We want to build a battery-powered six-rotor drone for spraying crops, to sell to spraying contractors and growers' co-ops who work small, broken-up plots. About 1,000 a year, middle of the market on price. It carries 10 litres of liquid, call it 10 kg. It should empty a full tank in under five minutes and cover a strip about 3 m wide from 2 m up. With the tank full I want thrust of at least 1.8 times its weight. It also has to stay under the 25 kg take-off limit of its class.

Customers already own 44.4 V, 16 Ah packs, 185 x 146 x 75 mm and 4 kg each, fused at 250 A and fitted with a 300 A anti-spark plug. It has to take one of those and fly nine minutes on it. In the air it can be 2.2 m across at most, rotors included. For the road it has to go into a space 1.1 m square and 450 mm high in the back of a pickup. Packing it away, refilling it and changing the battery must need no tools. A broken propeller blade should be a field job with hex keys.

It lives in its own spray drift, dust and sun, and gets rinsed down every day. Pilots will sometimes land hard with a full tank, so allow for 3 g on the legs. Chemicals are expensive and nasty: the tank must drain when the machine is parked level, and flying 10 degrees nose down it should leave less than a litre behind. How you build it and who makes the pieces is up to you.

# The design

## What 10 litres asks of six rotors

My dry budget is 14.6 kg, which gives 24.6 kg at take-off. Adding up the pieces gives about 16.3 kg dry, and leads and hoses add an estimated 0.8 kg. All of it is still to be weighed, so I size everything for 27.1 kg.

- Hover: 27.1 x 9.81 / 6 = 44 N a rotor.
- Full thrust: 93 N for a single rotor, which sizes the arms. With all six at full power the current cap leaves 82 N each: 6 x 82 / 266 = 1.85 times the weight.
- Hard landing: 27.1 x 9.81 x 3 / 4 = 199 N a leg.

## Two metres of rotor in a 1.1 m space

The rotors stand 700 mm from the centre and so 700 mm from each other. The folds are at 375 mm, which leaves 325 mm from fold to rotor.

| Choice | Taken | Why the others lose |
|---|---|---|
| Packing | Arms fold sideways into a ring | Fixed arms stay 1,494 mm across even with the blades folded. Folded down from 315 mm, the rotor axis ends 10 mm below the floor. Folded up, it reaches 640 mm, over the 450 allowed |
| Propeller | 23 inch, 584 mm | 27 inch leaves 14 mm between tips, against 116. 20 inch needs 15% more ideal hover power |
| Tank | Low, between the legs | Above the body, leaks run onto the electronics |
| Nozzles | Under four motors | A 1.4 m boom would be one more thing to fold |

Each arm turns 113.7 degrees, until its pod meets the next arm's hinge. The rotor axes then lie 423 mm from the centre. With the 47 mm pod radius the machine is about 940 mm across.

## Direct drive, and blades that fold

At 6,200 rpm the propeller takes 2.7 N m. The motor gives 3.3 N m up to 5,400 rpm and still 2.7 at 6,200. Hover is near 4,300 rpm, so it needs 2.7 x (4,300 / 6,200)² = 1.3 N m, against 1.6 rated. No gearbox is needed.

I buy the stator and magnet ring and build them between a turned hub and a turned cap. Twelve channels under the cap draw air through the windings. Two 6900 bearings carry the shaft, and a circlip passes the lift to the lower one.

Each blade pivots on a steel bush between PTFE washers, pressed by a disc spring. I estimate the pull at full speed at 2.2 kN. The eye's net section is (36 - 12.2) x 6 = 143 mm², so the average stress is 15 MPa. The peak at the bore is higher and needs a spin test.

## An arm that carries lift and swallows its own plug

At the outer end of the body clamp the moment is 93 x 0.556 = 52 N m. A 30 x 1 mm aluminium tube has a section modulus of 639 mm³, so it sees 81 MPa. The motor's power plug is 21 x 10.4 mm, 23.4 across its diagonal. It passes the 28 mm bore, but not the 23 mm bore of a 25 mm tube.

At the fold the moment is 93 x 0.325 = 30 N m. Two upright pins, 45 mm apart, hold tongues in forks, and the sleeves' end faces butt to set the arm straight. If the pins took it all, the pivot's 6 mm bore, 20.6 long, would see 6 x 15,100 / (6 x 20.6²) = 36 MPa. Wet, sun-warmed nylon has yet to bear that in a fatigue and creep test.

One pin is the pivot. The other is a ball-lock pin, which cannot shake loose as a threaded sleeve can, and which a gloved hand can pull. Disc springs give the pivot 1.5 N m of friction, so a folded arm resists 1.5 / 0.325 = 4.6 N at the pod. A pod with its motor and propeller weighs about 1 kg, so braking at half a g can swing it out: the folded ring needs a road strap, which isn't in the model yet. A rubber keeper on each arm holds the folded blades.

## Tank, battery and legs as one stack

The battery slides into a bay in the tank's top from the rear, over a moulded ramp, onto a tray with two straps. The keel falls 9 degrees from the nose to a sump at the rear, because the machine sprays nose down.

Four struts splay 25 degrees to set the skids 510 mm apart. A foot then stands 131 mm outside the strut's head, so a hard landing would put 26 N m into an unbraced leg. Cross braces 72 mm above the floor take the spreading force. Below them the strut bends with 199 x 0.028 = 5.6 N m, or 15 MPa in 20 x 1.5 mm tube.

## Liquid and current

The four 110-degree tips give 4 x 0.64 = 2.6 L/min at 0.35 MPa, so a tank lasts 3.9 minutes. Liquid runs from the sump through a strainer, flow meter, bought diaphragm pump and three tees. 8 mm hoses then hang under four arms.

The battery plug is the isolator. Two 16 mm² leads feed a distribution board between the frame plates, with a 60 A fuse for each arm on its underside. Each arm holds one power and one signal lead, coiled so that they pay out at the fold, with a rubber bung at each end.

## What each piece is made of

| Pieces | Material | Process at 1,000 machines a year |
|---|---|---|
| Canopy, lower shell | ASA | Injection moulded; lap, wells and arm notches come off the tool |
| Frame plates, deck, hub plate, pump plate, bracket | Aluminium 6061 | Laser-cut flat; holes for clinch nuts drilled to size |
| Battery tray, skid plate | Aluminium 5052 | Laser-cut, two bends each |
| Clamp halves (12,000), pods | Aluminium A380 | Die-cast; pod tops milled where the motor sits |
| Arm, strut, skid and brace tubes, ties | Aluminium 6061 | Sawn, jig-drilled |
| Hinges, blades, leg fittings | PA6-GF30 | Injection moulded; hinge bores reamed |
| Motor hub, cap, spacer, nozzle stem | Aluminium 6061 | Turned |
| Motor shaft | Stainless 303 | Turned |
| Propeller hub | Aluminium 6061 | Milled |
| Tank | HDPE | Rotation-moulded; a cheaper tool than blow moulding |
| Caps | PP | Moulded, threads cut |
| Blade keeper | EPDM | Pressed in rubber |
| Pod gasket | Foam | Die-cut |
| Distribution board | FR4 | Etched, soldered and coated |

Avionics, speed controllers, pump, nozzles, fittings and fasteners are bought.

## Building it and mending it

Each arm is built whole on the bench, with its leads through the tubes before the pod is shut. The arms go into their lower clamp halves and plug into the board. The upper halves and top plate close over them. The lower shell, the legs with the pump, and the nozzles follow. The tank slides in from the rear and is shimmed, because moulded widths vary. The skid plate is then bolted on under its outlet. Deck, avionics and canopy come next, then the battery and the propellers, and the battery is plugged in last.

A blade comes off with the six screws of its hub plate.

## Check against the brief

The model below still lacks the road strap, and the lighter parts, valve and guards asked for under this table; all hold up its release.

| Target | Verdict |
|---|---|
| 10 litres | To be tested by filling; about 0.8 L of air is estimated above it |
| Tank empty in 5 min | To be tested: 3.9 min at rated nozzle flow, but the pump's 5 L/min is its open flow |
| 3 m strip from 2 m | To be tested in the rotors' wash; the outer tips are 1.4 m apart |
| Thrust 1.8 times weight | 1.85 calculated, with the current cap below; propeller thrust to be tested, also on a half-used pack, whose voltage sags |
| 25 kg at take-off | **Missed**: about 27.1 kg estimated |
| Customers' pack | Its size fits: 185 mm between the padded lips, 146 in a 160 mm bay. Whether its plug mates with my socket isn't shown; the buyer has to name the make |
| 9 minutes | To be tested: 3,600 W x 0.15 h = 540 of 710 Wh. If the tank stayed full, the shafts alone would take 6 x 1.3 N m x 450 rad/s x 0.15 h = 527 Wh; the losses on top have to be measured |
| 2.2 m in the air | Met: 1,984 mm |
| 1.1 m square, 450 mm high | Met: about 940 and 384 mm |
| No tools to pack, refill or change battery | Met: lock pins, keepers, filler cap, straps and plug all work by hand, as the road strap must |
| Blade changed with hex keys | Met, with fresh threadlocker on the screws |
| Spray, dust, sun, rinsing | To be tested |
| 3 g landing | To be tested; struts are low in stress if all four legs share it, joints unproven. A landing on one skid has to be worked out first |
| Drains level; under 1 L left at 10 degrees | To be tested; about 0.5 L estimated |
| Middle price | Not costed |

The mass has to come out of plates and tubes first, at a price. At least 2.1 kg must go, nearly as much as they weigh, and the valve and guards add to that, so the cast pods and clamps and the tank's wall have to be lightened and recalculated too.

Other points, all of which stay open:

- At 15 degrees nose down about 1.7 L may stay behind; the buyer has to say whether anyone sprays that steeply.
- The flow meter and the outlet elbow hang 32 and 33 mm above the ground. A stone that breaks either spills the tank at people's feet, so a 3 mm skid plate lies under both, bolted to the two cross braces. It weighs about 80 g and leaves 26 mm to the ground. The machine's full weight on one stone would still press it onto them, so it must be made stiffer, then drop-tested. The pump's head hangs beside the plate, 34 mm up and uncovered. Cracked by a stone, it spills the tank too, so it needs a guard of its own, and the drop test has to take it in.
- There is no shut-off valve, so the strainer is cleaned with the tank empty, and with the skid plate's two bolts and the flow meter's two screws undone. One that clogs on a full tank pours chemical over the hands, so it must move into the hose, behind a hand valve, with the flow meter shifted behind it to keep grit out of the turbine; a valve in the outlet itself would reach the ground. How all three fit into the 135 mm between elbow and pump, with the valve in reach of a gloved hand, has to be worked out.
- The controllers limit each arm to 50 A, but all six at that limit draw 300 A, which the pack's 250 A fuse allows only for a short time, and a blown pack fuse drops the machine. So the flight controller caps the total at 250 A, which leaves about 93 x (250 / 300)^(2/3) = 82 N a rotor. The controllers' limit doesn't protect a chafed lead, which could burn, so each arm has its 60 A fuse. One that blows stops its rotor, and a landing on the other five has to be tested.
- The battery leads disturb the compass by an estimated 11 µT in hover, which the flight controller is to correct in step with the measured current; a flight test has to show that it does.

design.py (build123d, millimetres) builds the pieces and their assembly, and ends with product, the parts list, where each made piece names the folder of its shop programs. Its other words: bodies: what moves as one, the first standing still; joins: how the copies of a body hold; joints: a tree, each at 0 in the pose drawn; stops: copies that meet at the end of a range; cables: drawn only; order: each copy with the way it comes from, and how far; show: about six seconds of the product at work; carries: the load of its use; yearly: how many are made in a year; spec: the ratings, loads, sizes and flows of such a product; drives: what moves each axis; tools: tool points with their payload; balances: it walks, flies, swims or balances. Part 1 of 4:

FILE: design.py
"""Crop-spraying hexacopter, 10 litres. The nose points along +x; an arm's own x runs outward, with z = 0 on its tube's axis."""
import functools
import math
from collections import namedtuple

from build123d import *


# ---- Layout
ARM_Z = 315
ARMS = range(30, 360, 60)
CORNERS = range(0, 360, 60)
SPRAY_ARMS = (1, 2, 3, 4)
FOLD_R, ROTOR_R = 375, 700
FOLD_RANGE = 113.7  # until the pod lies on the next arm's hinge
PROP_HEADING = -30
DRAFT, FINE_DRAFT, DIE_DRAFT, ROOT_ROUND = 1.5, 0.6, 3, 0.8
M3_CLEAR, M4_CLEAR, M5_CLEAR = 3.4, 4.5, 5.5
SEAT_PLAY = 0.1

# ---- Shells: rows of half the width across flats, and the height
CANOPY = [(153, 0), (152.5, 9), (151.6, 18), (148.5, 25), (141, 30.5), (129, 36), (113, 42.5), (94, 49), (72, 54), (50, 57), (28, 58)]
SHELL_WALL, SHELL_DEPTH, SHELL_EDGE, SHELL_DRAFT, SHELL_ROUND = 2.4, 28, 5.5, 3.4, 0.46
LAP_H, LAP_T, LAP_PLAY = 2.5, 1.1, 0.2
PORT_D, PORT_R, GROMMET_D, GROMMET_LIP = 36, 151.4, 42, 2
WELL_D, WELL_DRAFT, CANOPY_WASHER = 8, 3, (3.2, 7, 0.5)  # the washers keep rain out of the screw holes
LEAD_X, LEAD_HOLE, MAIN_LEAD_D = 125, 30, 8
LEAD_WAYS = [(-4.5, -4.6, MAIN_LEAD_D), (-4.5, 4.6, MAIN_LEAD_D), (5, -4.5, 4), (9, 0.5, 2.5), (5, 4.5, 2.5)]  # the grommet grips each lead in a hole of its own
LEG_GAP, SEAL_RISE, SEAL_H, DRAIN_D, DRAIN_X = 2, 1.4, 3, 2.5, 60  # sealant fills the gap round each leg's flange, and two drains let condensate out
ARM_TEE_AT, TEE_LUG, TEE_BOSS_D, TEE_PILOT = (-102, 86), 12, 7, 2.4

# ---- Frame
PLATE_T, DECK_T, PLATE_GAP = 2, 1.5, 38
PLATE_FLAT, PLATE_ROUND, HATCH_R, SCALLOP_R, SCALLOP_AT = 144, 36, 72, 46, 160  # the power board lifts out through the hatch
WINDOW_AT, WINDOW = 117, (26, 24)
POST_R, POST_H, DECK_FLAT, DECK_EAR = 100, 20, 90, 7
SIGNAL_R, SIGNAL_GROMMET = 58, (7, 10, 14, DECK_T, 2)  # bore, hole, outside, wall, lip
CLAMP_X, CLAMP_BOLT_X, CLAMP_BOLT_Y, CLAMP_W = (89, 144), (98, 136), 21, 53
CLAMP_WALL, CLAMP_RIB, CLAMP_BOSS, CLAMP_SLIT = 2, 3, 10.4, 0.6  # the slit stays open, so the bolts, at 1.5 N m, squeeze the tube
KEY_D, KEY_H, KEY_HOLE, KEY_BOSS = 5, 1.8, 5.2, 7.4  # two pegs key each clamp half to its plate
BOARD_FLAT, BOARD_TIP, BOARD_T, BOARD_POST_R, BOARD_POST_H = 58, 62, 2.4, 58, 8
BOARD_POSTS = (60, 120, 240, 300)
XT90_AT, XT90 = 39, (21, 21, 10.4)
XT30_AT, XT30 = 52, (10, 10, 5.2)
XT90_PINS, XT30_PINS, SUPPLY_PADS = (35.3, 5.45, 3.8), (48.8, 2.5, 1.9), (16, 7, 6.5)  # distance out, half pitch, hole
FUSE_AT, FUSE = 27.5, (10.5, 9, 5)  # one for each arm, under the board between supply pads and socket
PLATE_TOP = PLATE_GAP / 2 + PLATE_T
DECK_TOP = PLATE_TOP + DECK_T
BOARD_Z = BOARD_POST_H - PLATE_TOP
GNSS_D, GNSS_H, GNSS_FOOT = 40, 14, (30, 12)

# ---- Arms
TUBE_D, TUBE_WALL, TUBE_L = 30, 1, 280
PEG_D, PEG_H, PEG_FROM_END = 5, 2.2, 18
COLLAR_D, COLLAR_L, COLLAR_FLAT, COLLAR_STOP, COLLAR_WAY, MOUTH_ROUND = 36.6, 38, 9, 6, 28.2, 1.5  # the hinge's sleeves
RIVET_X, RIVET_D, RIVET_HOLE = 25, 4, 4.1  # one blind rivet backs each sleeve's bond, and leaves the bore free for leads and plug
BUNG_L, BUNG_LIP, BUNG_WAYS = 8, (3, 1), ((-5.5, 8), (8, 3))  # height and diameter of each lead; a bung seals each end of an arm and grips them
PIN_Y, PIN_D, PIN_PLAY, KNUCKLE_R, CHEEK_L = 22.5, 6, 0.04, 7, 20
FORK_H, EAR_T, KNUCKLE_PLAY, LOCK_BOSS_D, LOCK_BOSS_H = 31, 5, 0.2, 13, 8
LOCK_L, LOCK_BUSH_D, LOCK_BUSH_BORE, LOCK_BUSH_PRESS, TONGUE_BUSH_L = 45, 8, 6.02, 0.05, 20  # a ball-lock pin in three steel bushes
PIVOT_L, PIVOT_THREAD, PIVOT_WASHER = 35, 9.5, (5.3, 10, 1)  # the nut is tightened against the shoulder, whose length sets the springs
# Four disc springs under the pivot's head press with 590 N through a sleeve in the upper ear on the tongue, and this on a shim: 1.5 N m holds a folded arm
PIVOT_SPRING, PIVOT_SPRINGS, PIVOT_SLEEVE, PIVOT_SHIM = (6.2, 12.5, 0.7, 1), 4, (6, 9, 6), (6, 12, KNUCKLE_PLAY)
HANDLE_L, HANDLE_W, HANDLE_H = 46, 12, 13
KEEPER_R, KEEPER_L, KEEPER_WALL, KEEPER_RING, KEEPER_CORD, KEEPER_Z = 596, 44, 2.5, 70, 2.8, 30
KEEPER_TOGGLE = 6
TUBE_END = FOLD_R + COLLAR_STOP + TUBE_L - ROTOR_R
TONGUE_HALF = FORK_H / 2 - EAR_T - KNUCKLE_PLAY
SPRING_Z, PIVOT_Z = TONGUE_HALF + PIVOT_SLEEVE[2], PIVOT_L - FORK_H / 2

# ---- Pods
POD_R, POD_H, POD_ROOF_R, POD_FLOOR_R, POD_WALL, POD_EDGE, POD_SLIT = 47, 18.5, 45.5, 35, 2, 4, 0.7
POD_GASKET_T, POD_GASKET_W = 1, 4  # closed-cell foam, squeezed in the slit
TAIL_X, TAIL_R, TAIL_W = (-71, -30), 19, 56  # the split clamp on the tube; its screws get threadlocker and 0.5 N m
TAIL_SCREW_X, TAIL_SCREW_Y, TAIL_EAR, TAIL_BOSS = (-64, -51), 22.5, 6, 9.5
PAD_D, PAD_Z, SPOT_D, MOTOR_Z, PILOT_D, PILOT_Z, SHAFT_WAY = 48, 13, 47, 18, 28, 16, 19.5
PHASE_R, PHASES, PHASE_GROMMET = 31.5, (-24, 0, 24), (4, 6, 9, POD_WALL, 1.8)  # one grommet for each 12 AWG phase wire
STEM_BOSS_D, STEM_BOSS_Z, STEM_THREAD, FLOOR_SWELL = 20, -28, 10, 1.5
POD_PLUG_L = 8  # a plug shuts the boss of each pod that has no nozzle
ESC, ESC_X = (50, 34, 16, 12), 7
MR60, MR60_AT, MR60_PITCH = (14, 21, 8.2), (-6.5, 13), 6  # the phase wires' keyed three-pole plug, on top of the speed controller

# ---- Motors
BEARING_D, BEARING_OD, BEARING_W, BEARING_Z = 10, 22, 6, (16, 33)
HUB_D, HUB_FLANGE, HUB_SHOULDER, HUB_TOP, HUB_BOLT_R = 46, 23, 34, 40, 19.5
STATOR_D, STATOR_BORE, STATOR_Z, STATOR_H, TEETH, POLES = 72, 30, 25, 12, 24, 28
RING_D, RING_WALL, RING_Z, MAGNET_T = 80, 1.5, (20, 43), 2
CAP_D, CAP_Z, CAP_EDGE, CAP_RIM, CAP_TOP, CAP_SEAT, CAP_NOSE = 88, 41, 46.5, 47, 48, 34, 13.5
FAN_W, FAN_R, FAN_DEPTH, FAN_CHANNELS = 10, 24, 4.5, 12  # channels under the cap draw air up through the stator and throw it out under the rim
WAVE_WASHER = (10.2, 13.5, 0.2, 0.8)  # bore, outside, sheet, working height; 1.2 high when free, it preloads the bearings with 25 N
SHAFT_END, SHAFT_HEAD, CIRCLIP_GROOVE = 13, (13, 3), (9.6, 1.1)
GLUE_PLAY, SPIGOT_PLAY, BEARING_PRESS, BEARING_PLAY, SHAFT_PRESS = 0.06, 0.05, 0.02, 0.01, 0.03
JOURNAL_D, HUB_BORE, CAP_BORE = BEARING_D - BEARING_PLAY, BEARING_OD - BEARING_PRESS, 10.03  # the journal slides through cap and bearings by hand
NOSE_Z = BEARING_Z[1] + BEARING_W + WAVE_WASHER[3]

# ---- Propellers, 23 x 8.8 inch
PIVOT_X, YOKE_T, YOKE_GAP, YOKE_R, YOKE_BLOCK, YOKE_PLATE_T = 31, 6.5, 9, 11, (24, 30), 2.5
YOKE_SCREW = (8, 8)
ROOT_R, ROOT_T, BLADE_LAND, ROOT_LAND, BLADE_BORE = 18, 6, 0.9, 2.8, 12.2
BLADE_SPRING = (12.2, 25, 0.7, 1.6)  # bore, outside, thickness, free height; it sits in 1.4 and presses with about 300 N
BUSH, BLADE_WASHER = (5.2, 12, YOKE_GAP), (12.5, 25, 0.8)  # each bolt clamps a bush, which takes the blade's pull of 2.2 kN
# rows of distance from the pivot, chord, thickness, pitch angle, and how far the section is still the root's slab
BLADE = [(0, 35, 5.4, 0, 1), (16, 2 * ROOT_R, 5.4, 0, 1), (30, 36.5, 5.2, 4, 0.75), (46, 40, 4.8, 13, 0.35), (66, 46, 4.3, 19.5, 0), (97, 50, 3.8, 16, 0), (132, 47, 3.3, 12.5, 0),
         (167, 42, 2.8, 10.3, 0), (202, 35, 2.4, 8.8, 0), (232, 28, 2, 7.8, 0), (251, 21, 1.7, 7.2, 0), (261, 12, 1.4, 7, 0)]
YOKE_TOP, BLADE_Z = CAP_TOP + YOKE_T + YOKE_GAP, CAP_TOP + YOKE_T + BLADE_WASHER[2] + ROOT_T / 2
BLADE_STOP = (YOKE_BLOCK[1] / 2, PIVOT_X - YOKE_BLOCK[0] / 2)  # from a pivot to the block's corner
BLADE_RANGE = round(180 - math.degrees(math.atan2(*BLADE_STOP) + math.asin(ROOT_R / math.hypot(*BLADE_STOP))), 1)

# ---- Nozzles
STEM_L, STEM_D, STEM_HEAD, STEM_HEAD_L, STEM_NECK, STEM_BORE, STEM_PORT_Z, STEM_FLAT, STEM_RISE = 36, 13, 20, 15, 22, 6, -8.5, 8, 7
STEM_NUT, STEM_SET = (16, 5), 1  # a jam nut locks the stem with its port toward the hose
NOZZLE_GASKET = (6, 9.5, 1.25)
G18, G18_PITCH, G18_L = 9.73, 0.907, 7  # G1/8 pipe thread
TIP_THREAD, TIP_PITCH = 17.5, 1.588  # 11/16-16 UN, the thread of a spray tip's screw cap
FEED_L, HOSE_D = 66, 8

# ---- Landing gear
SKID_D, SKID_L, SKID_Y, SKID_Z = 18, 426, 255, 12
STRUT_D, STRUT_X, STRUT_START, SPLAY, LEG_WALL = 20, 60, 11, 25, 1.5
TEE_L, TEE_D, TEE_H, TEE_BOLT, SLEEVE_D = 44, 23, 40, 27, 25
BRACE_D, BRACE_WALL, BRACE_Z, BRACE_START, BRACE_RING, TIE_D, BOSS_OUT = 12, 1.5, 72, 18, 26, 10, 13
SPIGOT_L, SPIGOT_RIB, SPIGOT_BOLT = 22, 2.8, 11
SEAT_FLANGE, SEAT_T, SEAT_L, SEAT_BOLT, SEAT_SCREWS, SEAT_D = (44, 34), 4.5, 34, 24, (17.5, 10), 26
TANK_CLAMP_AT, TANK_RING, TANK_PAD = 216, 20, 13
TANK_SHIM = (5.3, 15, 2)  # chosen from 0 to 4 thick for the width that the tank has shrunk to
PUMP_PLATE, PLATE_SHIFT, PUMP_Y, PUMP_BOLT_Y, PUMP_SCREWS, MAIN_TEE_AT = (134, 76), 6, -158, 24, (28, 24), (-12, 22)
CABLE_TIE, CABLE_TIES_AT, BUNDLE_R = (3.6, 1.2), (125, 180), (STRUT_D + HOSE_D) / 2
SIN, COS = math.sin(math.radians(SPLAY)), math.cos(math.radians(SPLAY))
STRUT_TOP = (ARM_Z - PLATE_TOP - SKID_Z) / COS
BRACE_AT = (BRACE_Z - SKID_Z) / COS
BRACE_L = round(2 * (SKID_Y - BRACE_AT * SIN - BRACE_START))
SEAT_Y = SKID_Y - STRUT_TOP * SIN

# ---- Tank: outlines of the cores that its rounded skin wraps
TANK_WALL, TANK_ROUND, TANK_SEAM, TANK_TOP, TANK_KEEL, TANK_SIDE = 3, 14, 185, 220, 99, 138
BELLY = [(-192, 50), (-126, TANK_SIDE), (140, TANK_SIDE), (204, 80)]
KEEL, KEEL_FALL = [(19, TANK_KEEL), (160, 156)], 9  # the keel falls to the sump, so that the tank drains when it flies nose down
NOSE = [(100, 122), (220, 108), (292, 76)]
NOSE_TOP, NOSE_CHIN = 211, [(90, 128), (304, 172)]
BAY_FLOOR, BAY_FRONT, BAY_W, BAY_ROUND, BAY_RIM, BAY_DRAFT = 188, 122, 160, 8, 6, 12
RAMP_X, RAMP_W, RAMP_H, RAMP_ROUND = (-190, -120, -105), 38, 10.5, 6  # foot and crest of the ramp that leads the battery over the tray's lip
FILLER_X, FILLER_D, FILLER_PITCH, FILLER_HOLE = 242, 60, 3, 50
OUTLET_X, OUTLET_D, OUTLET_PITCH, SUMP_Z, SUMP_D, OUTLET_HOLE = -98, 33.25, 2.309, 80, 52, 28  # G1 pipe thread
NECK_H, NECK_FLANGE, NECK_WALL, NECK_EDGE = 19, (4, 2.5), 3, 6
LID_WALL, LID_TOP, LID_H, LID_RELIEF, GASKET_T, GASKET_SET = 2.5, 3, 17, 5, 2, 1.6
INSERT_D, INSERT_L, INSERT_HEAD, INSERT_RELIEF = 8, 12, (12, 1.5), 2  # inserts are set hot in moulded blind pockets: the wall runs unbroken round them
BATTERY, PAD_T, STRAP_X, STRAP = (185, 146, 75), 2, 50, (22, 1.2)
TRAY_T, TRAY_L, TRAY_SCREW, TRAY_LIP, TRAY_BEND, TRAY_TAB = 1.5, 224, (104, 52), 7, 1.5, 56
PLUG, PLUG_Y, PLUG_SCREWS = (22, 66, 14), 12, (214, 234)
CONTACT_D, CONTACT_Y, PLUG_WELL = 8, (23, 36), (18, 26, 11)
METER_Y, METER_EAR, METER_BOLT_Y, METER_PLATE = -57, 21, 8, (28, 5)
GUARD_T, GUARD_BEND, GUARD_Y, GUARD_WEB, GUARD_DROP, GUARD_FLOOR = 3, 3, -12, -71, 37, (-118, -76, -86, 14)  # the skid plate under flow meter and outlet elbow
FILLER_SEAT = NOSE_TOP + TANK_ROUND
FILLER_TOP, OUTLET_Z = FILLER_SEAT + NECK_H, SUMP_Z - NECK_H
TRAY_Z = BAY_FLOOR + INSERT_HEAD[1]
FLANK = (SKID_Y - TANK_SIDE) * COS - (TANK_SEAM - SKID_Z) * SIN - TANK_ROUND  # from a strut's axis to the tank

UP, DOWN = (Align.CENTER, Align.CENTER, Align.MIN), (Align.CENTER, Align.CENTER, Align.MAX)
BODY = Pos(0, 0, ARM_Z)
SIDES = (Rot(0, 0, 0), Rot(0, 0, 180))
LEG = Pos(0, -SKID_Y, SKID_Z) * Rot(-SPLAY, 0, 0)  # z runs up the struts, y inward
STRUTS = [side * LEG * Pos(x, 0, 0) for side in SIDES for x in (-STRUT_X, STRUT_X)]
Bore = namedtuple("Bore", "at along d depth kind", defaults=("drill",))


def tan(degrees):
    return math.tan(math.radians(degrees))


def polar(r, degrees):
    return r * math.cos(math.radians(degrees)), r * math.sin(math.radians(degrees))


def four(x, y):
    return [(i * x, j * y) for i in (-1, 1) for j in (-1, 1)]


def mirrored(half):
    """A closed outline, anticlockwise, from its half on the +y side."""
    return [(x, -y) for x, y in half] + half[::-1]


def bored(bores):
    """The room that a list of jig-drilled holes takes."""
    return [Solid.make_cylinder(b.d / 2, b.depth, Plane(b.at, z_dir=b.along)) for b in bores]


def boss(at, along, d, h, draft=DRAFT):
    """A round boss, d across at its root."""
    return Solid.make_cone(d / 2, d / 2 - h * tan(draft), h, Plane(at, z_dir=along))


def rim(builder, z, d):
    """The round edges of about that diameter at a height."""
    return builder.edges().filter_by(GeomType.CIRCLE).filter_by(lambda e: abs(e.arc_center.Z - z) < 0.01 and abs(2 * e.radius - d) < 2)


def hexagon(flat, z):
    """The body's rounded six-sided outline at a height."""
    with BuildSketch(Plane.XY.offset(z)) as outline:
        RegularPolygon(flat, 6, major_radius=False)
        fillet(outline.vertices(), SHELL_ROUND * flat)
    return outline.sketch


# ================ Body ================
@functools.cache
def dome(inset=0.0):
    """The canopy's skin as a solid, or what lies so far inside it."""
    rows = [(CANOPY[0][0] - inset, 0)]
    for before, (flat, z), after in zip(CANOPY, CANOPY[1:], CANOPY[2:] + [(0, CANOPY[-1][1])]):
        run, rise = before[0] - after[0], after[1] - before[1]
        rows.append((flat - inset * rise / math.hypot(run, rise), z - inset * run / math.hypot(run, rise)))
    with BuildPart() as skin:
        loft([hexagon(*row) for row in rows])
    return skin.part


@functools.cache
def pan(inset=0.0):
    """The lower shell's skin as a solid, or what lies so far inside it."""
    flat, depth = CANOPY[0][0] - inset, SHELL_DEPTH - inset
    with BuildPart() as skin:
        loft([hexagon(flat, 0), hexagon(flat - depth * tan(SHELL_DRAFT), -depth)], ruled=True)
        fillet(skin.faces().sort_by(Axis.Z)[0].edges(), SHELL_EDGE - inset)
    return skin.part


def arm_ports():
    return [Solid.make_cylinder(PORT_D / 2, 16, Plane((*polar(PORT_R - 8, a), 0), z_dir=(*polar(1, a), 0))) for a in ARMS]


def canopy_wells(wall):
    """Six screw wells that sink from the canopy onto its posts, grown by a wall."""
    floor = DECK_TOP + POST_H + SHELL_WALL - wall
    return [boss((*polar(POST_R, a), floor), (0, 0, 1), WELL_D + 2 * wall, 20, -WELL_DRAFT) for a in CORNERS]


def shell_wells(wall):
    """Six screw wells that rise from the lower shell to the bottom plate, grown by a wall."""
    floor = -PLATE_TOP - SHELL_WALL + wall
    return [boss((*polar(POST_R, a), floor), (0, 0, -1), WELL_D + 2 * wall, 12, -WELL_DRAFT) for a in CORNERS]


def make_canopy():
    rebate = CANOPY[0][0] - SHELL_WALL + LAP_T + LAP_PLAY
    with BuildPart() as room:
        add(dome(SHELL_WALL))
        add(canopy_wells(SHELL_WALL), mode=Mode.SUBTRACT)
    with BuildPart() as canopy:
        add(dome())
        add(room.part, mode=Mode.SUBTRACT)
        loft([hexagon(rebate, 0), hexagon(rebate - 0.1, LAP_H + LAP_PLAY)], ruled=True, mode=Mode.SUBTRACT)
        add(canopy_wells(0), mode=Mode.SUBTRACT)
        add(arm_ports(), mode=Mode.SUBTRACT)
        with PolarLocations(POST_R, 6):
            Hole(M3_CLEAR / 2)
    return canopy.part


def leg_window(z):
    """The opening round a leg seat's flange, at a height."""
    with BuildSketch(Plane.XY.offset(z)) as window:
        RectangleRounded(*(side + 2 * LEG_GAP for side in SEAT_FLANGE), 4 + LEG_GAP)
    return window.sketch


def leg_windows():
    """The room through which the four leg seats pass the lower shell."""
    with BuildPart() as windows:
        extrude([Pos(x, y) * leg_window(-SHELL_DEPTH).face() for x, y in four(STRUT_X, SEAT_Y)], amount=SHELL_EDGE + 1.5, taper=DRAFT)
    return windows.part


def make_lower_shell():
    inner, floor, windows = CANOPY[0][0] - SHELL_WALL, SHELL_WALL - SHELL_DEPTH, leg_windows()
    tees = [(ARM_TEE_AT[0] + TEE_LUG, s * (ARM_TEE_AT[1] + TEE_LUG)) for s in (-1, 1)]
    with BuildPart() as room:
        add(pan(SHELL_WALL))
        add(shell_wells(SHELL_WALL), mode=Mode.SUBTRACT)
        add([boss((x, y, floor), (0, 0, 1), TEE_BOSS_D, 4.2) for x, y in tees], mode=Mode.SUBTRACT)
    with BuildPart() as lap:
        loft([hexagon(inner + LAP_T, 0), hexagon(inner + LAP_T - 0.1, LAP_H)], ruled=True)
        loft([hexagon(inner, 0), hexagon(inner + 0.1, LAP_H)], ruled=True, mode=Mode.SUBTRACT)
    with BuildPart() as shell:
        add(pan())
        add(room.part, mode=Mode.SUBTRACT)
        add(lap.part)
        add(shell_wells(0), mode=Mode.SUBTRACT)
        add(arm_ports(), mode=Mode.SUBTRACT)
        add(windows, mode=Mode.SUBTRACT)
        with Locations((LEAD_X, 0)):
            Hole(LEAD_HOLE / 2)
        with PolarLocations(POST_R, 6):
            Hole(M3_CLEAR / 2)
        with Locations(*tees):
            Hole(TEE_PILOT / 2)
        with Locations((DRAIN_X, 0), (-DRAIN_X, 0)):
            Hole(DRAIN_D / 2)
    return shell.part


CLAMP_BOLTS = [(x, s * CLAMP_BOLT_Y) for x in CLAMP_BOLT_X for s in (-1, 1)]
SEAT_HOLES = [(x + dx, y + dy) for x, y in four(STRUT_X, SEAT_Y) for dx, dy in four(*SEAT_SCREWS)]
CLINCH = {3: (4.2, 6.3, 1.5), 4: (5.4, 7.9, 2)}  # a self-clinching nut's hole, body and height
CLINCH_HOLE = CLINCH[3][0]


def frame_outline(bolt_hole):
    """What both frame plates share: a window, four bolts and two peg holes at each arm, and six posts."""
    with BuildSketch() as outline:
        RegularPolygon(PLATE_FLAT, 6, major_radius=False)
        fillet(outline.vertices(), PLATE_ROUND)
        with PolarLocations(0, 6, ARMS[0]):
            with Locations((WINDOW_AT, 0)):
                RectangleRounded(*WINDOW, 5, mode=Mode.SUBTRACT)
            with Locations(*CLAMP_BOLTS):
                Circle(bolt_hole / 2, mode=Mode.SUBTRACT)
            with Locations(*((x, 0) for x in CLAMP_BOLT_X)):
                Circle(KEY_HOLE / 2, mode=Mode.SUBTRACT)
        with PolarLocations(POST_R, 6):
            Circle(M3_CLEAR / 2, mode=Mode.SUBTRACT)
    return outline.sketch


def make_top_plate():
    outline = frame_outline(M4_CLEAR)
    with BuildPart() as plate:
        with BuildSketch():
            add(outline)
            Circle(HATCH_R, mode=Mode.SUBTRACT)
            with PolarLocations(SCALLOP_AT, 6):
                Circle(SCALLOP_R, mode=Mode.SUBTRACT)
        extrude(amount=PLATE_T)
    return plate.part


def make_bottom_plate():
    outline = frame_outline(CLINCH[4][0])
    with BuildPart() as plate:
        with BuildSketch():
            add(outline)
            Circle(BOARD_POST_R - 12, mode=Mode.SUBTRACT)
            with Locations((LEAD_X, 0), (-LEAD_X, 0)):
                Circle(LEAD_HOLE / 2 + 2, mode=Mode.SUBTRACT)
            with PolarLocations(72, 6, ARMS[0]):
                RectangleRounded(24, 44, 8, mode=Mode.SUBTRACT)
            with Locations(*SEAT_HOLES, *(polar(BOARD_POST_R, a) for a in BOARD_POSTS)):
                Circle(CLINCH_HOLE / 2, mode=Mode.SUBTRACT)
        extrude(amount=PLATE_T)
    return plate.part


DECK_HOLES = [polar(SIGNAL_R, a) for a in ARMS]


def make_deck():
    with BuildPart() as deck:
        with BuildSketch():
            RegularPolygon(DECK_FLAT, 6, major_radius=False)
            with PolarLocations(POST_R, 6):
                Circle(DECK_EAR)
                Circle(M3_CLEAR / 2, mode=Mode.SUBTRACT)
            with Locations(*DECK_HOLES):
                Circle(SIGNAL_GROMMET[1] / 2, mode=Mode.SUBTRACT)
            with PolarLocations(77, 6, ARMS[0]):
                SlotOverall(44, 8, rotation=90, mode=Mode.SUBTRACT)
            with GridLocations(16, 0, 4, 1):
                SlotOverall(70, 6, rotation=90, mode=Mode.SUBTRACT)
        extrude(amount=DECK_T)
    return deck.part


def make_arm_clamp():
    """One of two like halves that the frame bolts draw onto a root tube; one peg enters the tube, and two the plate."""
    (start, end), split, height = CLAMP_X, CLAMP_SLIT / 2, PLATE_GAP / 2 - CLAMP_SLIT / 2
    middle, peg = (start + end) / 2, FOLD_R - COLLAR_STOP - TUBE_L + PEG_FROM_END
    with BuildPart() as clamp:
        with Locations(Location((middle, 0, 0), (0, 90, 0))):
            Cylinder(TUBE_D / 2 + CLAMP_WALL, end - start)
        with BuildSketch(Plane.XY.offset(split)):
            with Locations((middle, 0)):
                RectangleRounded(end - start, CLAMP_W, 5)
        extrude(amount=CLAMP_WALL)
        with BuildSketch(Plane.XY.offset(split)):
            with Locations(*((x, 0) for x in CLAMP_BOLT_X)):
                Rectangle(CLAMP_RIB, 2 * CLAMP_BOLT_Y)
        extrude(amount=height, taper=DRAFT)
        add([boss((x, y, split), (0, 0, 1), CLAMP_BOSS, height) for x, y in CLAMP_BOLTS])
        add([boss((x, 0, TUBE_D / 2), (0, 0, 1), KEY_BOSS, (PLATE_GAP - TUBE_D) / 2, DIE_DRAFT) for x in CLAMP_BOLT_X])
        with BuildSketch(Plane.XY.offset(split)):
            with Locations((middle, 0)):
                Rectangle(end - start, CLAMP_W + 2)
        extrude(amount=height, taper=DRAFT, mode=Mode.INTERSECT)
        with Locations(Location((middle, 0, 0), (0, 90, 0))):
            Cylinder(TUBE_D / 2, end - start, mode=Mode.SUBTRACT)
        add(boss((peg, 0, TUBE_D / 2 + 0.5), (0, 0, -1), PEG_D, PEG_H + 0.5, 2 * DIE_DRAFT))
        add([boss((x, 0, PLATE_GAP / 2), (0, 0, 1), KEY_D, KEY_H, DIE_DRAFT) for x in CLAMP_BOLT_X])
        add([boss((x, y, PLATE_GAP / 2), (0, 0, -1), M4_CLEAR, height, -2.3) for x, y in CLAMP_BOLTS], mode=Mode.SUBTRACT)
    return clamp.part


def make_power_board():
    with BuildPart() as board:
        with BuildSketch():
            RegularPolygon(BOARD_FLAT, 6, major_radius=False)
            Rectangle(2 * BOARD_TIP, 4 * BOARD_FLAT, mode=Mode.INTERSECT)
            with Locations(*(polar(BOARD_POST_R, a) for a in BOARD_POSTS)):
                Circle(1.6, mode=Mode.SUBTRACT)
            for (out, half, hole), count, start in ((XT90_PINS, 6, ARMS[0]), (XT30_PINS, 2, 0), (SUPPLY_PADS, 1, 0)):
                with PolarLocations(out, count, start), GridLocations(0, 2 * half, 1, 2):
                    Circle(hole / 2, mode=Mode.SUBTRACT)
        extrude(amount=BOARD_T)
    return board.part


# ================ Arms ================
# The peg hole is at z = PEG_FROM_END, and the end at z = TUBE_L goes into a hinge.
TUBE_BORES = [Bore((-TUBE_D / 2, 0, PEG_FROM_END), (1, 0, 0), PEG_D + 0.1, TUBE_D),
              Bore((0, -TUBE_D / 2, TUBE_L - RIVET_X + COLLAR_STOP), (0, 1, 0), RIVET_HOLE, 2 * TUBE_WALL)]


def tube(d, wall, length, bores=()):
    with BuildPart() as piece:
        with BuildSketch():
            Circle(d / 2)
            Circle(d / 2 - wall, mode=Mode.SUBTRACT)
        extrude(amount=length)
        if bores:
            add(bored(bores), mode=Mode.SUBTRACT)
    return piece.part


def make_arm_tube():
    return tube(TUBE_D, TUBE_WALL, TUBE_L, TUBE_BORES)


def lead_way(way):
    """The leads' way through a hinge half."""
    return boss((0, 0, 0), (way, 0, 0), COLLAR_WAY, COLLAR_L, -1)


def collar(way):
    """A hinge half's sleeve, from the joint face along way (1 or -1), with a flat on each side, and a rounded mouth for the leads to run over."""
    with BuildPart() as sleeve:
        add(boss((0, 0, 0), (way, 0, 0), COLLAR_D - 0.4, COLLAR_L, 1))
        with BuildSketch(Plane.YZ):
            Rectangle(COLLAR_D, COLLAR_FLAT)
        extrude(amount=way * COLLAR_L, taper=FINE_DRAFT)
        add(lead_way(way), mode=Mode.SUBTRACT)
        fillet(sleeve.edges().filter_by(GeomType.CIRCLE).sort_by(SortBy.RADIUS)[0], MOUTH_ROUND)
    return sleeve.part


def cheeks(way, low, high):
    """The four lugs of a hinge half between two heights: each rounds a pin and runs out into the sleeve along way."""
    with BuildPart() as lugs:
        with BuildSketch() as plan:
            with Locations((0, PIN_Y)):
                Circle(KNUCKLE_R)
            foot, touch = math.sqrt((TUBE_D / 2) ** 2 - low**2) if way > 0 else 6, polar(KNUCKLE_R, 50)
            Polygon(*[(0, foot), (way * CHEEK_L, foot), (way * CHEEK_L, foot + 1), (way * touch[0], PIN_Y + touch[1]), (0, PIN_Y)][::way], align=None)
            mirror(plan.sketch, Plane.XZ)
        extrude(amount=FORK_H, both=True)
        with BuildSketch(Plane.YZ):
            with Locations((0, (low + high) / 2), (0, -(low + high) / 2)):
                Rectangle(4 * PIN_Y, high - low)
        extrude(amount=CHEEK_L + 1, both=True, taper=FINE_DRAFT, mode=Mode.INTERSECT)
    return lugs.part


def hinge_bores(way):
    return [Bore((way * COLLAR_L, 0, 0), (-way, 0, 0), TUBE_D + SEAT_PLAY, COLLAR_L - COLLAR_STOP, "seat"),
            Bore((way * RIVET_X, -COLLAR_D / 2, 0), (0, 1, 0), RIVET_HOLE, (COLLAR_D - COLLAR_WAY) / 2),
            Bore((0, PIN_Y, FORK_H / 2), (0, 0, -1), PIN_D, FORK_H, "ream"),
            Bore((0, -PIN_Y, FORK_H / 2), (0, 0, -1), LOCK_BUSH_D, FORK_H + LOCK_BOSS_H * (way < 0), "ream")]


ROOT_BORES = hinge_bores(-1) + [Bore((0, PIN_Y, FORK_H / 2), (0, 0, -1), PIVOT_SLEEVE[1], EAR_T, "ream")]
TONGUE_BORES = hinge_bores(1)


def socket_mouth(at, along, d):
    """A lead-in at the mouth of a socket."""
    return Solid.make_cone(d / 2 + 0.8, d / 2 - 0.2, 1, Plane(at, z_dir=along))


def socket(at, along, d, depth):
    """The room of a moulded socket for a tube: closest at its far end, with draft and a lead-in."""
    return boss(at, along, d + SEAT_PLAY + 2 * depth * tan(FINE_DRAFT), depth, FINE_DRAFT) + socket_mouth(at, along, d)


def make_hinge_root(drilled=True):
    """The half on the root tube: a fork for the pivot on one side, and one for the lock pin on the other."""
    gap = FORK_H / 2 - EAR_T
    sleeve, forks = collar(-1), cheeks(-1, gap, FORK_H / 2)
    with BuildPart() as hinge:
        add(sleeve)
        with Locations((0, PIN_Y), (0, -PIN_Y)):
            Cylinder(KNUCKLE_R + KNUCKLE_PLAY, 2 * gap + 1, mode=Mode.SUBTRACT)
        add(forks)
        with Locations((0, -PIN_Y, 1 - FORK_H / 2)):
            Cylinder(LOCK_BOSS_D / 2, LOCK_BOSS_H + 1, align=DOWN)
        add(lead_way(-1), mode=Mode.SUBTRACT)
        add(socket_mouth((-COLLAR_L, 0, 0), (1, 0, 0), TUBE_D), mode=Mode.SUBTRACT)
        if drilled:
            add(bored(ROOT_BORES), mode=Mode.SUBTRACT)
    return hinge.part


def make_hinge_tongue(drilled=True):
    """The half on the outer tube: a barrel for each fork, and a face that butts on the root half when the arm is straight."""
    sleeve, ribs = collar(1), cheeks(1, TONGUE_HALF - EAR_T + 1, TONGUE_HALF)
    with BuildPart() as hinge:
        add(sleeve)
        add(ribs)
        with Locations((0, PIN_Y), (0, -PIN_Y)):
            Cylinder(KNUCKLE_R, 2 * TONGUE_HALF - 2)
        add(lead_way(1), mode=Mode.SUBTRACT)
        add(socket_mouth((COLLAR_L, 0, 0), (-1, 0, 0), TUBE_D), mode=Mode.SUBTRACT)
        if drilled:
            add(bored(TONGUE_BORES), mode=Mode.SUBTRACT)
    return hinge.part


def make_blade_keeper():
    """A rubber sleeve on the tube. Each half of its ring is stretched round a folded blade, and the toggle on one hooks through the other."""
    ring, top = KEEPER_RING / 2 - KEEPER_CORD / 2, TUBE_D / 2 + KEEPER_WALL
    with BuildPart() as keeper:
        Cylinder(top, KEEPER_L, rotation=(0, 90, 0))
        with Locations((0, 0, KEEPER_Z)):
            Torus(ring, KEEPER_CORD / 2)
        with Locations((0, ring, KEEPER_Z)):
            Sphere(KEEPER_TOGGLE / 2)
        with BuildSketch(Plane.XZ) as stays:
            Polygon((KEEPER_L / 2 - 8, top - 1), (KEEPER_L / 2 - 1, top - 1), (ring, KEEPER_Z - 0.6), (ring, KEEPER_Z + 0.6), (ring - 2, KEEPER_Z + 0.6), align=None)
            mirror(stays.sketch, Plane.YZ)
        extrude(amount=KEEPER_CORD / 2, both=True)
        Cylinder(TUBE_D / 2 - 0.2, KEEPER_L, rotation=(0, 90, 0), mode=Mode.SUBTRACT)
    return keeper.part


# ================ Pods ================
TAIL_SCREWS = [(x, s * TAIL_SCREW_Y) for x in TAIL_SCREW_X for s in (-1, 1)]
HUB_SCREWS = [polar(HUB_BOLT_R, a) for a in range(45, 360, 90)]
PHASE_HOLES = [polar(PHASE_R, a) for a in PHASES]


def pod_bowl(way, wall=0):
    """A pod half's drafted bowl as a solid, above (1) or below (-1) the split, or what lies a wall inside it."""
    end_r = POD_ROOF_R if way > 0 else POD_FLOOR_R
    slope = (POD_R - end_r) / POD_H
    inset, split, end = wall * math.hypot(1, slope), way * POD_SLIT / 2, way * (POD_H - wall)
    with BuildPart() as bowl:
        with BuildSketch(Plane.XZ) as section:
            Polygon(*[(0, split), (POD_R - inset, split), (end_r - inset + wall * slope, end), (0, end)][::way], align=None)
            fillet(section.vertices().group_by(Axis.Y)[-1 if way > 0 else 0].sort_by(Axis.X)[-1], POD_EDGE - wall)
        revolve(axis=Axis.Z)
    return bowl.part


def pod_seat():
    """The room of the tube in a pod, with a drafted end."""
    with BuildPart() as seat:
        with BuildSketch():
            Polygon((TAIL_X[0] - 1, 0), (TUBE_END + 1.5, 0), (TUBE_END + 0.5, TUBE_D / 2), (TAIL_X[0] - 1, TUBE_D / 2), align=None)
        revolve(axis=Axis.X)
    return seat.part


def pod_half(way):
    """A bowl with half a tube clamp on its inboard side."""
    split, (start, end) = Plane.XY.offset(way * POD_SLIT / 2), TAIL_X
    outside, inside, seat = pod_bowl(way), pod_bowl(way, POD_WALL), pod_seat()
    with BuildPart() as tail:
        with Locations(Location(((start + end) / 2, 0, 0), (0, 90, 0))):
            Cylinder(TAIL_R, end - start)
        with BuildSketch(split):
            with Locations(((start + end) / 2, 0)):
                Rectangle(end - start, TAIL_W)
        extrude(amount=way * (POD_H - POD_SLIT / 2), taper=DIE_DRAFT, mode=Mode.INTERSECT)
    with BuildPart() as half:
        with BuildSketch(split):
            with Locations((start, 0)):
                RectangleRounded(-start - 20, TAIL_W, 6, align=(Align.MIN, Align.CENTER))
        ears = extrude(amount=way * TAIL_EAR, taper=DIE_DRAFT)
        add(tail.part)
        fillet(new_edges(ears, tail.part, combined=half.part).filter_by(Axis.X), ROOT_ROUND)
        add(outside)
        add([inside, seat], mode=Mode.SUBTRACT)
    return half.part


def make_pod_top(machined=True):
    """Carries the motor on a spot face. Its peg enters the tube, so that the rotor's axis stands upright."""
    half = pod_half(1)
    with BuildPart() as pod:
        add(half)
        add(boss((0, 0, POD_H - 1), (0, 0, -1), PAD_D, POD_H - 1 - PAD_Z, 2 * DIE_DRAFT))
        fillet(rim(pod, POD_H - POD_WALL, PAD_D), ROOT_ROUND)
        add(boss((TUBE_END - PEG_FROM_END, 0, TUBE_D / 2 + 0.5), (0, 0, -1), PEG_D, PEG_H + 0.5, 2 * DIE_DRAFT))
        if machined:
            with Locations((0, 0, POD_H)):
                Hole(SPOT_D / 2, POD_H - MOTOR_Z)
                CounterBoreHole(SHAFT_WAY / 2, PILOT_D / 2, POD_H - PILOT_Z)
            with Locations(*HUB_SCREWS):
                Hole(M3_CLEAR / 2)
            with Locations(*PHASE_HOLES):
                Hole(PHASE_GROMMET[1] / 2)
            with Locations(*TAIL_SCREWS):
                Hole(M4_CLEAR / 2)
    return pod.part


POD_BORES = [Bore((x, y, -POD_SLIT / 2), (0, 0, -1), 4, TAIL_BOSS, "tap") for x, y in TAIL_SCREWS]
POD_BORES += [Bore((0, 0, STEM_BOSS_Z), (0, 0, 1), STEM_THREAD, POD_WALL - POD_H - STEM_BOSS_Z, "tap")]


def make_pod_bottom(drilled=True):
    """Holds and cools the speed controller. Its floor thickens toward the boss that takes the nozzle stem of a spraying arm."""
    half = pod_half(-1)
    with BuildPart() as pod:
        add(half)
        add([boss((x, y, -POD_SLIT / 2), (0, 0, -1), 9.6, TAIL_BOSS, DIE_DRAFT) for x, y in TAIL_SCREWS])
        with Locations(Location((0, 0, -POD_H), (180, 0, 0))):
            Cone(-TAIL_X[1] - 1, STEM_BOSS_D / 2, FLOOR_SWELL, align=UP)
        add(boss((0, 0, -POD_H - FLOOR_SWELL), (0, 0, -1), STEM_BOSS_D, -POD_H - FLOOR_SWELL - STEM_BOSS_Z, DIE_DRAFT))
        fillet(rim(pod, -POD_H - FLOOR_SWELL, STEM_BOSS_D), ROOT_ROUND)
        if drilled:
            add(bored(POD_BORES), mode=Mode.SUBTRACT)
    return pod.part


def make_pod_gasket():
    """Runs round the split, from one side of the tube to the other."""
    with BuildPart() as gasket:
        with BuildSketch():
            Circle(POD_R)
            with Locations((TAIL_X[0], 0)):
                RectangleRounded(-TAIL_X[0] - 20, TAIL_W, 6, align=(Align.MIN, Align.CENTER))
            Circle(POD_R - POD_GASKET_W, mode=Mode.SUBTRACT)
            Rectangle(-TAIL_X[0], TUBE_D, align=(Align.MAX, Align.CENTER), mode=Mode.SUBTRACT)
            with Locations(*TAIL_SCREWS):
                Circle(M4_CLEAR / 2, mode=Mode.SUBTRACT)
        extrude(amount=POD_GASKET_T)
    return gasket.part


# ================ Motors and propellers ================
def turned(profile):
    """A solid of revolution about z from its (radius, z) outline."""
    with BuildPart() as piece:
        with BuildSketch(Plane.XZ):
            Polygon(*profile, align=None)
        revolve(axis=Axis.Z)
    return piece.part


HUB_BORES = [Bore((x, y, MOTOR_Z), (0, 0, 1), 3, HUB_FLANGE - MOTOR_Z, "tap") for x, y in HUB_SCREWS]
STATOR_SEAT, HUB_PILOT = STATOR_BORE - GLUE_PLAY, PILOT_D - SPIGOT_PLAY


def make_stator_hub():
    """Both bearings are pressed in from below by their outer rings, with retaining compound, against the lip that takes the thrust.
    They have C3 clearance, of which the aluminium seat takes up 0.008."""
    seat, lip = HUB_BORE / 2, BEARING_Z[1] + BEARING_W
    blank = turned([(seat + 0.3, PILOT_Z), (HUB_PILOT / 2 - 0.3, PILOT_Z), (HUB_PILOT / 2, PILOT_Z + 0.3), (HUB_PILOT / 2, MOTOR_Z), (HUB_D / 2, MOTOR_Z), (HUB_D / 2, HUB_FLANGE),
                    (HUB_SHOULDER / 2, HUB_FLANGE), (HUB_SHOULDER / 2, STATOR_Z), (STATOR_SEAT / 2, STATOR_Z), (STATOR_SEAT / 2, HUB_TOP - 0.5), (STATOR_SEAT / 2 - 0.5, HUB_TOP),
                    (SHAFT_WAY / 2, HUB_TOP), (SHAFT_WAY / 2, lip), (seat, lip), (seat, PILOT_Z + 0.3)])
    with BuildPart() as hub:
        add(blank)
        add(bored(HUB_BORES), mode=Mode.SUBTRACT)
    return hub.part


SPACER_L, SPACER_D, SPACER_BORE = BEARING_Z[1] - BEARING_Z[0] - BEARING_W, BEARING_OD - 0.2, 19
INNER_SPACER = (10.2, 13, SPACER_L - 0.04)  # backs the upper inner ring as the shaft goes in, and is short enough to leave the preload on the balls


def make_bearing_spacer():
    return tube(SPACER_D, (SPACER_D - SPACER_BORE) / 2, SPACER_L)


GROOVE_Z, PRESS_Z = BEARING_Z[0] - CIRCLIP_GROOVE[1], BEARING_Z[1] + BEARING_W + 0.5


def make_motor_shaft():
    """Pressed into the rotor cap up to its head, which centres the propeller hub."""
    r, groove, fit, head, top = JOURNAL_D / 2, CIRCLIP_GROOVE[0] / 2, (CAP_BORE + SHAFT_PRESS) / 2, (SHAFT_HEAD[0] - SPIGOT_PLAY) / 2, CAP_TOP + SHAFT_HEAD[1]
    return turned([(0, SHAFT_END), (r - 0.5, SHAFT_END), (r, SHAFT_END + 0.5), (r, GROOVE_Z), (groove, GROOVE_Z), (groove, BEARING_Z[0]), (r, BEARING_Z[0]), (r, PRESS_Z), (fit, PRESS_Z + 0.5),
                   (fit, CAP_TOP), (head, CAP_TOP), (head, top - 0.5), (head - 0.5, top), (0, top)])


CAP_SPIGOT = RING_D - 2 * RING_WALL - GLUE_PLAY


def make_rotor_cap():
    """The bell's lid and fan: its spigot is bonded in the magnet ring, and its nose presses the wave washer on the upper bearing."""
    bore, ledge = CAP_BORE / 2, RING_Z[1]
    blank = turned([(bore, NOSE_Z), (CAP_NOSE / 2, NOSE_Z), (CAP_NOSE / 2, CAP_Z), (CAP_SPIGOT / 2 - 0.4, CAP_Z), (CAP_SPIGOT / 2, CAP_Z + 0.4), (CAP_SPIGOT / 2, ledge), (CAP_D / 2, ledge),
                    (CAP_D / 2, CAP_EDGE), (CAP_D / 2 - 3, CAP_RIM), (CAP_SEAT / 2 + 1, CAP_RIM), (CAP_SEAT / 2, CAP_TOP), (bore + 0.3, CAP_TOP), (bore, CAP_TOP - 0.3)])
    with BuildPart() as cap:
        add(blank)
        with BuildSketch(Plane.XY.offset(CAP_Z)):
            with PolarLocations(CAP_D / 2, FAN_CHANNELS):
                SlotCenterToCenter(CAP_D - 2 * FAN_R, FAN_W)
        extrude(amount=FAN_DEPTH, mode=Mode.SUBTRACT)
        with Locations(*four(*YOKE_SCREW)):
            Hole(1.5)
    return cap.part


def yoke_outline():
    with BuildSketch() as outline:
        SlotCenterToCenter(2 * PIVOT_X, 2 * YOKE_R)
        Rectangle(*YOKE_BLOCK)
        fillet(outline.vertices().filter_by(lambda v: abs(abs(v.X) - YOKE_BLOCK[0] / 2) < 0.01 and abs(abs(v.Y) - YOKE_R) < 0.01), 3.5)
    return outline.sketch


def make_propeller_hub():
    """The lower half of the blade yoke, centred on the shaft's head. The block's corners stop the blades."""
    outline = yoke_outline()
    with BuildPart() as hub:
        extrude(outline, amount=YOKE_T)
        Box(*YOKE_BLOCK, YOKE_T + YOKE_GAP, align=UP)
        Hole(SHAFT_HEAD[0] / 2)
        with Locations(*four(*YOKE_SCREW)):
            Hole(M3_CLEAR / 2)
        with Locations((PIVOT_X, 0), (-PIVOT_X, 0)):
            Hole(2.5)
    return hub.part


def make_hub_plate():
    outline = yoke_outline()
    with BuildPart() as plate:
        extrude(outline, amount=YOKE_PLATE_T)
        with Locations(*four(*YOKE_SCREW)):
            Hole(M3_CLEAR / 2)
        with Locations((PIVOT_X, 0), (-PIVOT_X, 0)):
            Hole(BUSH[0] / 2)
    return plate.part


def aerofoil(x, chord, thick, pitch, slab):
    """A blade's section, with its leading edge toward +y and a land at each edge. Toward the root it fills out to a slab."""
    fullness = [(0, 0, 0), (0.04, 0.42, 0.5), (0.14, 0.8, 0.88), (0.32, 1, 1), (0.55, 0.86, 1), (0.8, 0.46, 0.92), (0.94, 0.15, 0.55), (1, 0, 0)]  # along the chord, as a wing, as a slab
    land, camber = BLADE_LAND + slab * (ROOT_LAND - BLADE_LAND), 0.3 * (1 - slab)
    top, bottom = ([(chord * (0.5 - t), way * land / 2 + (way / 2 + camber) * (thick - land) * (wing + slab * (full - wing))) for t, wing, full in fullness] for way in (1, -1))
    with BuildSketch(Plane.YZ.offset(x).rotated((pitch, 0, 0))) as section:
        with BuildLine():
            Spline(*top)
            Line(top[-1], bottom[-1])
            Spline(*bottom[::-1])
            Line(bottom[0], top[0])
        make_face()
    return section.sketch


@functools.cache
def make_blade_ccw():
    """The blade runs out of its eye without a neck or a step."""
    sections = [aerofoil(*row) for row in BLADE]
    with BuildPart() as blade:
        with BuildSketch():
            Circle(ROOT_R)
        extrude(amount=ROOT_T / 2, both=True, taper=DRAFT)
        loft(sections)
        Hole(BLADE_BORE / 2)
    return blade.part


def make_blade_cw():
    return mirror(make_blade_ccw(), Plane.XZ)


STEM_TOP = 16
STEM_PORT = Plane(Pos(0, 0, STEM_PORT_Z) * Rot(0, STEM_RISE - 90, 0) * Pos(0, 0, STEM_FLAT))  # its spot face; z rises toward the hose
STEM_BORES = [Bore(tuple(STEM_PORT.offset(out).origin), tuple(-STEM_PORT.z_dir), *size) for out, *size in ((4, 14, 4, "seat"), (0, 6, STEM_FLAT + 2.2, "tap"), (0, 5, STEM_FLAT + 3.8))]
STEM_RELIEF, STEM_BORE_END = 1.6, -5.5


def make_nozzle_stem():
    """Hollow from its side port down. M10 x 1 into the pod above; G1/8 into the nozzle below, where its end presses a gasket."""
    tip, stud, pipe = -STEM_L - G18_L, STEM_THREAD / 2, G18 / 2
    blank = turned([(STEM_BORE / 2, tip), (pipe - 0.7, tip), (pipe, tip + 0.7), (pipe, -STEM_L - STEM_RELIEF), (pipe - 0.7, -STEM_L - STEM_RELIEF), (pipe - 0.7, -STEM_L), (STEM_D / 2, -STEM_L),
                    (STEM_D / 2, -STEM_NECK), (STEM_HEAD / 2, -STEM_HEAD_L - 1), (STEM_HEAD / 2, 0), (stud - 0.7, 0), (stud - 0.7, 2), (stud, 2), (stud, STEM_TOP - 0.7), (stud - 0.7, STEM_TOP), (0, STEM_TOP),
                    (0, STEM_BORE_END + STEM_BORE / 2 / tan(70)), (STEM_BORE / 2, STEM_BORE_END)])
    with BuildPart() as stem:
        add(blank)
        add(bored(STEM_BORES), mode=Mode.SUBTRACT)
    return stem.part


def make_feed_tube():
    return tube(6, 1, FEED_L)


LINK_L = 40


def make_suction_tube():
    return tube(HOSE_D, 1.25, LINK_L)


# ================ Landing gear: each fitting has z along its strut ================
def across(z, d, width, axis="x", kind="drill"):
    """A hole straight through, along x or y."""
    return Bore((-width / 2, 0, z), (1, 0, 0), d, width, kind) if axis == "x" else Bore((0, -width / 2, z), (0, 1, 0), d, width, kind)


STRUT_BORES = [across(TEE_BOLT, 3.2, STRUT_D, "y"), across(BRACE_AT, 4.2, STRUT_D), across(TANK_CLAMP_AT, 5.2, STRUT_D, "y"), across(STRUT_TOP - SEAT_BOLT, 4.2, STRUT_D)]
SKID_BORES = [across(SKID_L / 2 + x, 3.2, SKID_D, "y") for x in (-STRUT_X, STRUT_X)]
BRACE_BORES = [across(BRACE_L / 2 - PUMP_Y + y, M3_CLEAR, BRACE_D, "y") for y in (-PUMP_BOLT_Y, PUMP_BOLT_Y)]

BRACE_BORES += [across(z, 3.2, BRACE_D) for z in (SPIGOT_BOLT, BRACE_L - SPIGOT_BOLT)]
BRACE_BORES += [across(BRACE_L / 2 - METER_Y + y, M3_CLEAR, BRACE_D, "y") for y in (-METER_BOLT_Y, METER_BOLT_Y)]
BRACE_BORES += [across(BRACE_L / 2 - GUARD_Y, M3_CLEAR, BRACE_D, "y")]


def make_strut():
    """Its mitred head bears on the bottom plate."""
    with BuildPart() as strut:
        with BuildSketch(Plane.XY.offset(STRUT_START)):
            Circle(STRUT_D / 2)
            Circle(STRUT_D / 2 - LEG_WALL, mode=Mode.SUBTRACT)
        extrude(amount=STRUT_TOP)
        split(bisect_by=Plane((0, 0, STRUT_TOP), z_dir=(0, -SIN, COS)), keep=Keep.BOTTOM)
        add(bored(STRUT_BORES), mode=Mode.SUBTRACT)
    return strut.part


def make_skid():
    return tube(SKID_D, LEG_WALL, SKID_L, SKID_BORES)


def make_brace():
    return tube(BRACE_D, BRACE_WALL, BRACE_L, BRACE_BORES)


TIE_L, TIE_THREAD, TIE_DRILL = 2 * (STRUT_X - BOSS_OUT), 12, 15


def make_tie():
    with BuildPart() as tie:
        Cylinder(TIE_D / 2, TIE_L, align=UP)
        for end in tie.faces().filter_by(Plane.XY):
            with Locations(end):
                CounterBoreHole(1.65, 2, TIE_THREAD, TIE_DRILL)
    return tie.part


TEE_SOCKETS = [((s * TEE_L / 2, 0, 0), (-s, 0, 0), SKID_D, TEE_L / 2) for s in (1, -1)] + [((0, 0, TEE_H), (0, 0, -1), STRUT_D, TEE_H - STRUT_START)]


def make_skid_tee():
    with BuildPart() as tee:
        Cylinder(TEE_D / 2, TEE_L, rotation=(0, 90, 0))
        with Locations((0, 0, 3)):
            Cone(TEE_D / 2 - 1.5, SLEEVE_D / 2 - 0.3, STRUT_START - 3, align=UP)
        with Locations((0, 0, STRUT_START)):
            Cylinder(SLEEVE_D / 2 - 0.3, TEE_H - STRUT_START, align=UP)
        add([boss((0, 0, z), (0, s, 0), 8.5, SLEEVE_D / 2) for z in (0, TEE_BOLT) for s in (-1, 1)])
        add([socket(*room) for room in TEE_SOCKETS], mode=Mode.SUBTRACT)
        add(bored([across(z, 3.2, SLEEVE_D, "y") for z in (0, TEE_BOLT)]), mode=Mode.SUBTRACT)
    return tee.part


def ring_sockets(length):
    """A ring's bore for the strut, drafted from both ends."""
    return [((0, 0, s * length / 2), (0, 0, -s), STRUT_D, length / 2) for s in (1, -1)]


INWARD = Plane((0, 0, 0), x_dir=(1, 0, 0), z_dir=(0, COS, SIN))


def make_brace_clamp():
    """A ring on the strut, with a seat for the tie on each side and a ribbed spigot for the brace."""
    inner, tip, bolt = (BRACE_D - SEAT_PLAY) / 2 - BRACE_WALL, BRACE_START + SPIGOT_L, BRACE_START + SPIGOT_BOLT
    plug = turned([(0, 0), (BRACE_D / 2 + 1, 0), (BRACE_D / 2 + 1, BRACE_START), (inner, BRACE_START), (inner, tip - 2), (inner - 1, tip - 1), (0, tip)])
    with BuildPart() as spigot:
        Box(SPIGOT_RIB, 2 * BRACE_D, 2 * tip)
        with BuildSketch(Plane.YZ):
            Rectangle(SPIGOT_RIB, 2 * tip + 2)
        extrude(amount=BRACE_D, both=True, taper=DRAFT)
        add([boss((0, 0, bolt), (s, 0, 0), 6.8, BRACE_D) for s in (-1, 1)])
        add(plug, mode=Mode.INTERSECT)
        add(bored([across(bolt, 3.2, BRACE_D)]), mode=Mode.SUBTRACT)
    with BuildPart() as clamp:
        Cylinder(SLEEVE_D / 2, BRACE_RING)
        add(INWARD * spigot.part)
        add([boss((0, 0, 0), (s, 0, 0), TIE_D + 1, BOSS_OUT) for s in (-1, 1)])
        add([socket(*room) for room in ring_sockets(BRACE_RING)], mode=Mode.SUBTRACT)
        add(bored([across(0, 4.2, 2 * BOSS_OUT)]), mode=Mode.SUBTRACT)
    return clamp.part


PAD_OUT = FLANK - INSERT_HEAD[1] - TANK_SHIM[2]


def make_tank_clamp():
    with BuildPart() as clamp:
        Cylinder(SLEEVE_D / 2, TANK_RING)
        add([boss((0, 0, 0), (0, 1, 0), TANK_PAD, PAD_OUT), boss((0, 0, 0), (0, -1, 0), TANK_PAD - 1, BOSS_OUT)])
        add([socket(*room) for room in ring_sockets(TANK_RING)], mode=Mode.SUBTRACT)
        add([boss((0, s * out, 0), (0, -s, 0), M5_CLEAR, out, FINE_DRAFT) for s, out in ((1, PAD_OUT), (-1, BOSS_OUT))], mode=Mode.SUBTRACT)
    return clamp.part


SEAT_FACE = Plane((0, 0, 0), x_dir=(1, 0, 0), z_dir=(0, -SIN, COS))
SEAT_BORES = [across(-SEAT_BOLT, 4.2, SEAT_D + 1)]
SEAT_BORES += [Bore(tuple(SEAT_FACE.from_local_coords((x, y, 0))), (0, SIN, -COS), M3_CLEAR, SEAT_T) for x, y in four(*SEAT_SCREWS)]


def make_leg_seat(drilled=True):
    """A slanted socket under a flange; the origin is where the strut's axis meets the bottom plate."""
    with BuildPart() as sleeve:
        add(boss((0, 0, 8), (0, 0, -1), SEAT_D + 0.5, SEAT_L + 8, FINE_DRAFT))
        with BuildSketch(Plane.XY.offset(8)):
            Rectangle(SEAT_D + 1, COLLAR_FLAT)
        extrude(amount=-SEAT_L - 8, taper=FINE_DRAFT)
        split(bisect_by=SEAT_FACE.offset(-1), keep=Keep.BOTTOM)
    with BuildPart() as seat:
        with BuildSketch(SEAT_FACE):
            RectangleRounded(*SEAT_FLANGE, 4)
        with BuildSketch(Plane((0, 0, -SEAT_T / COS), SEAT_FACE.x_dir, SEAT_FACE.z_dir)):
            RectangleRounded(SEAT_FLANGE[0] - 0.4, SEAT_FLANGE[1] - 0.4, 3.8)
        loft(ruled=True)
        add(sleeve.part)
        add(socket((0, 0, -SEAT_L), (0, 0, 1), STRUT_D, SEAT_L + 5), mode=Mode.SUBTRACT)
        if drilled:
            add(bored(SEAT_BORES), mode=Mode.SUBTRACT)
    return seat.part


TEE_SCREW_AT = (MAIN_TEE_AT[0] + TEE_LUG, MAIN_TEE_AT[1] + TEE_LUG)


def make_pump_plate():
    with BuildPart() as plate:
        with BuildSketch():
            with Locations((0, PLATE_SHIFT)):
                RectangleRounded(*PUMP_PLATE, 6)
            with Locations(TEE_SCREW_AT, *four(STRUT_X, PUMP_BOLT_Y)):
                Circle(CLINCH_HOLE / 2, mode=Mode.SUBTRACT)
            with Locations(*four(*PUMP_SCREWS)):
                Circle(M4_CLEAR / 2, mode=Mode.SUBTRACT)
            with GridLocations(92, 0, 2, 1):
                SlotOverall(46, 8, rotation=90, mode=Mode.SUBTRACT)
        extrude(amount=PLATE_T)
    return plate.part


METER_SCREWS = [(OUTLET_X + s * METER_EAR, 0) for s in (-1, 1)]
METER_BOLTS = [(-STRUT_X, s * METER_BOLT_Y) for s in (-1, 1)]


def make_meter_bracket():
    """Reaches back from under the rear brace."""
    width, edge = METER_PLATE
    start, end = METER_SCREWS[0][0] - edge - 1, edge + 1 - STRUT_X
    with BuildPart() as bracket:
        with BuildSketch():
            with Locations(((start + end) / 2, 0)):
                RectangleRounded(end - start, width, edge)
            with Locations(*METER_SCREWS):
                Circle(CLINCH_HOLE / 2, mode=Mode.SUBTRACT)
            with Locations(*METER_BOLTS):
                Circle(M3_CLEAR / 2, mode=Mode.SUBTRACT)
        extrude(amount=PLATE_T)
    return bracket.part
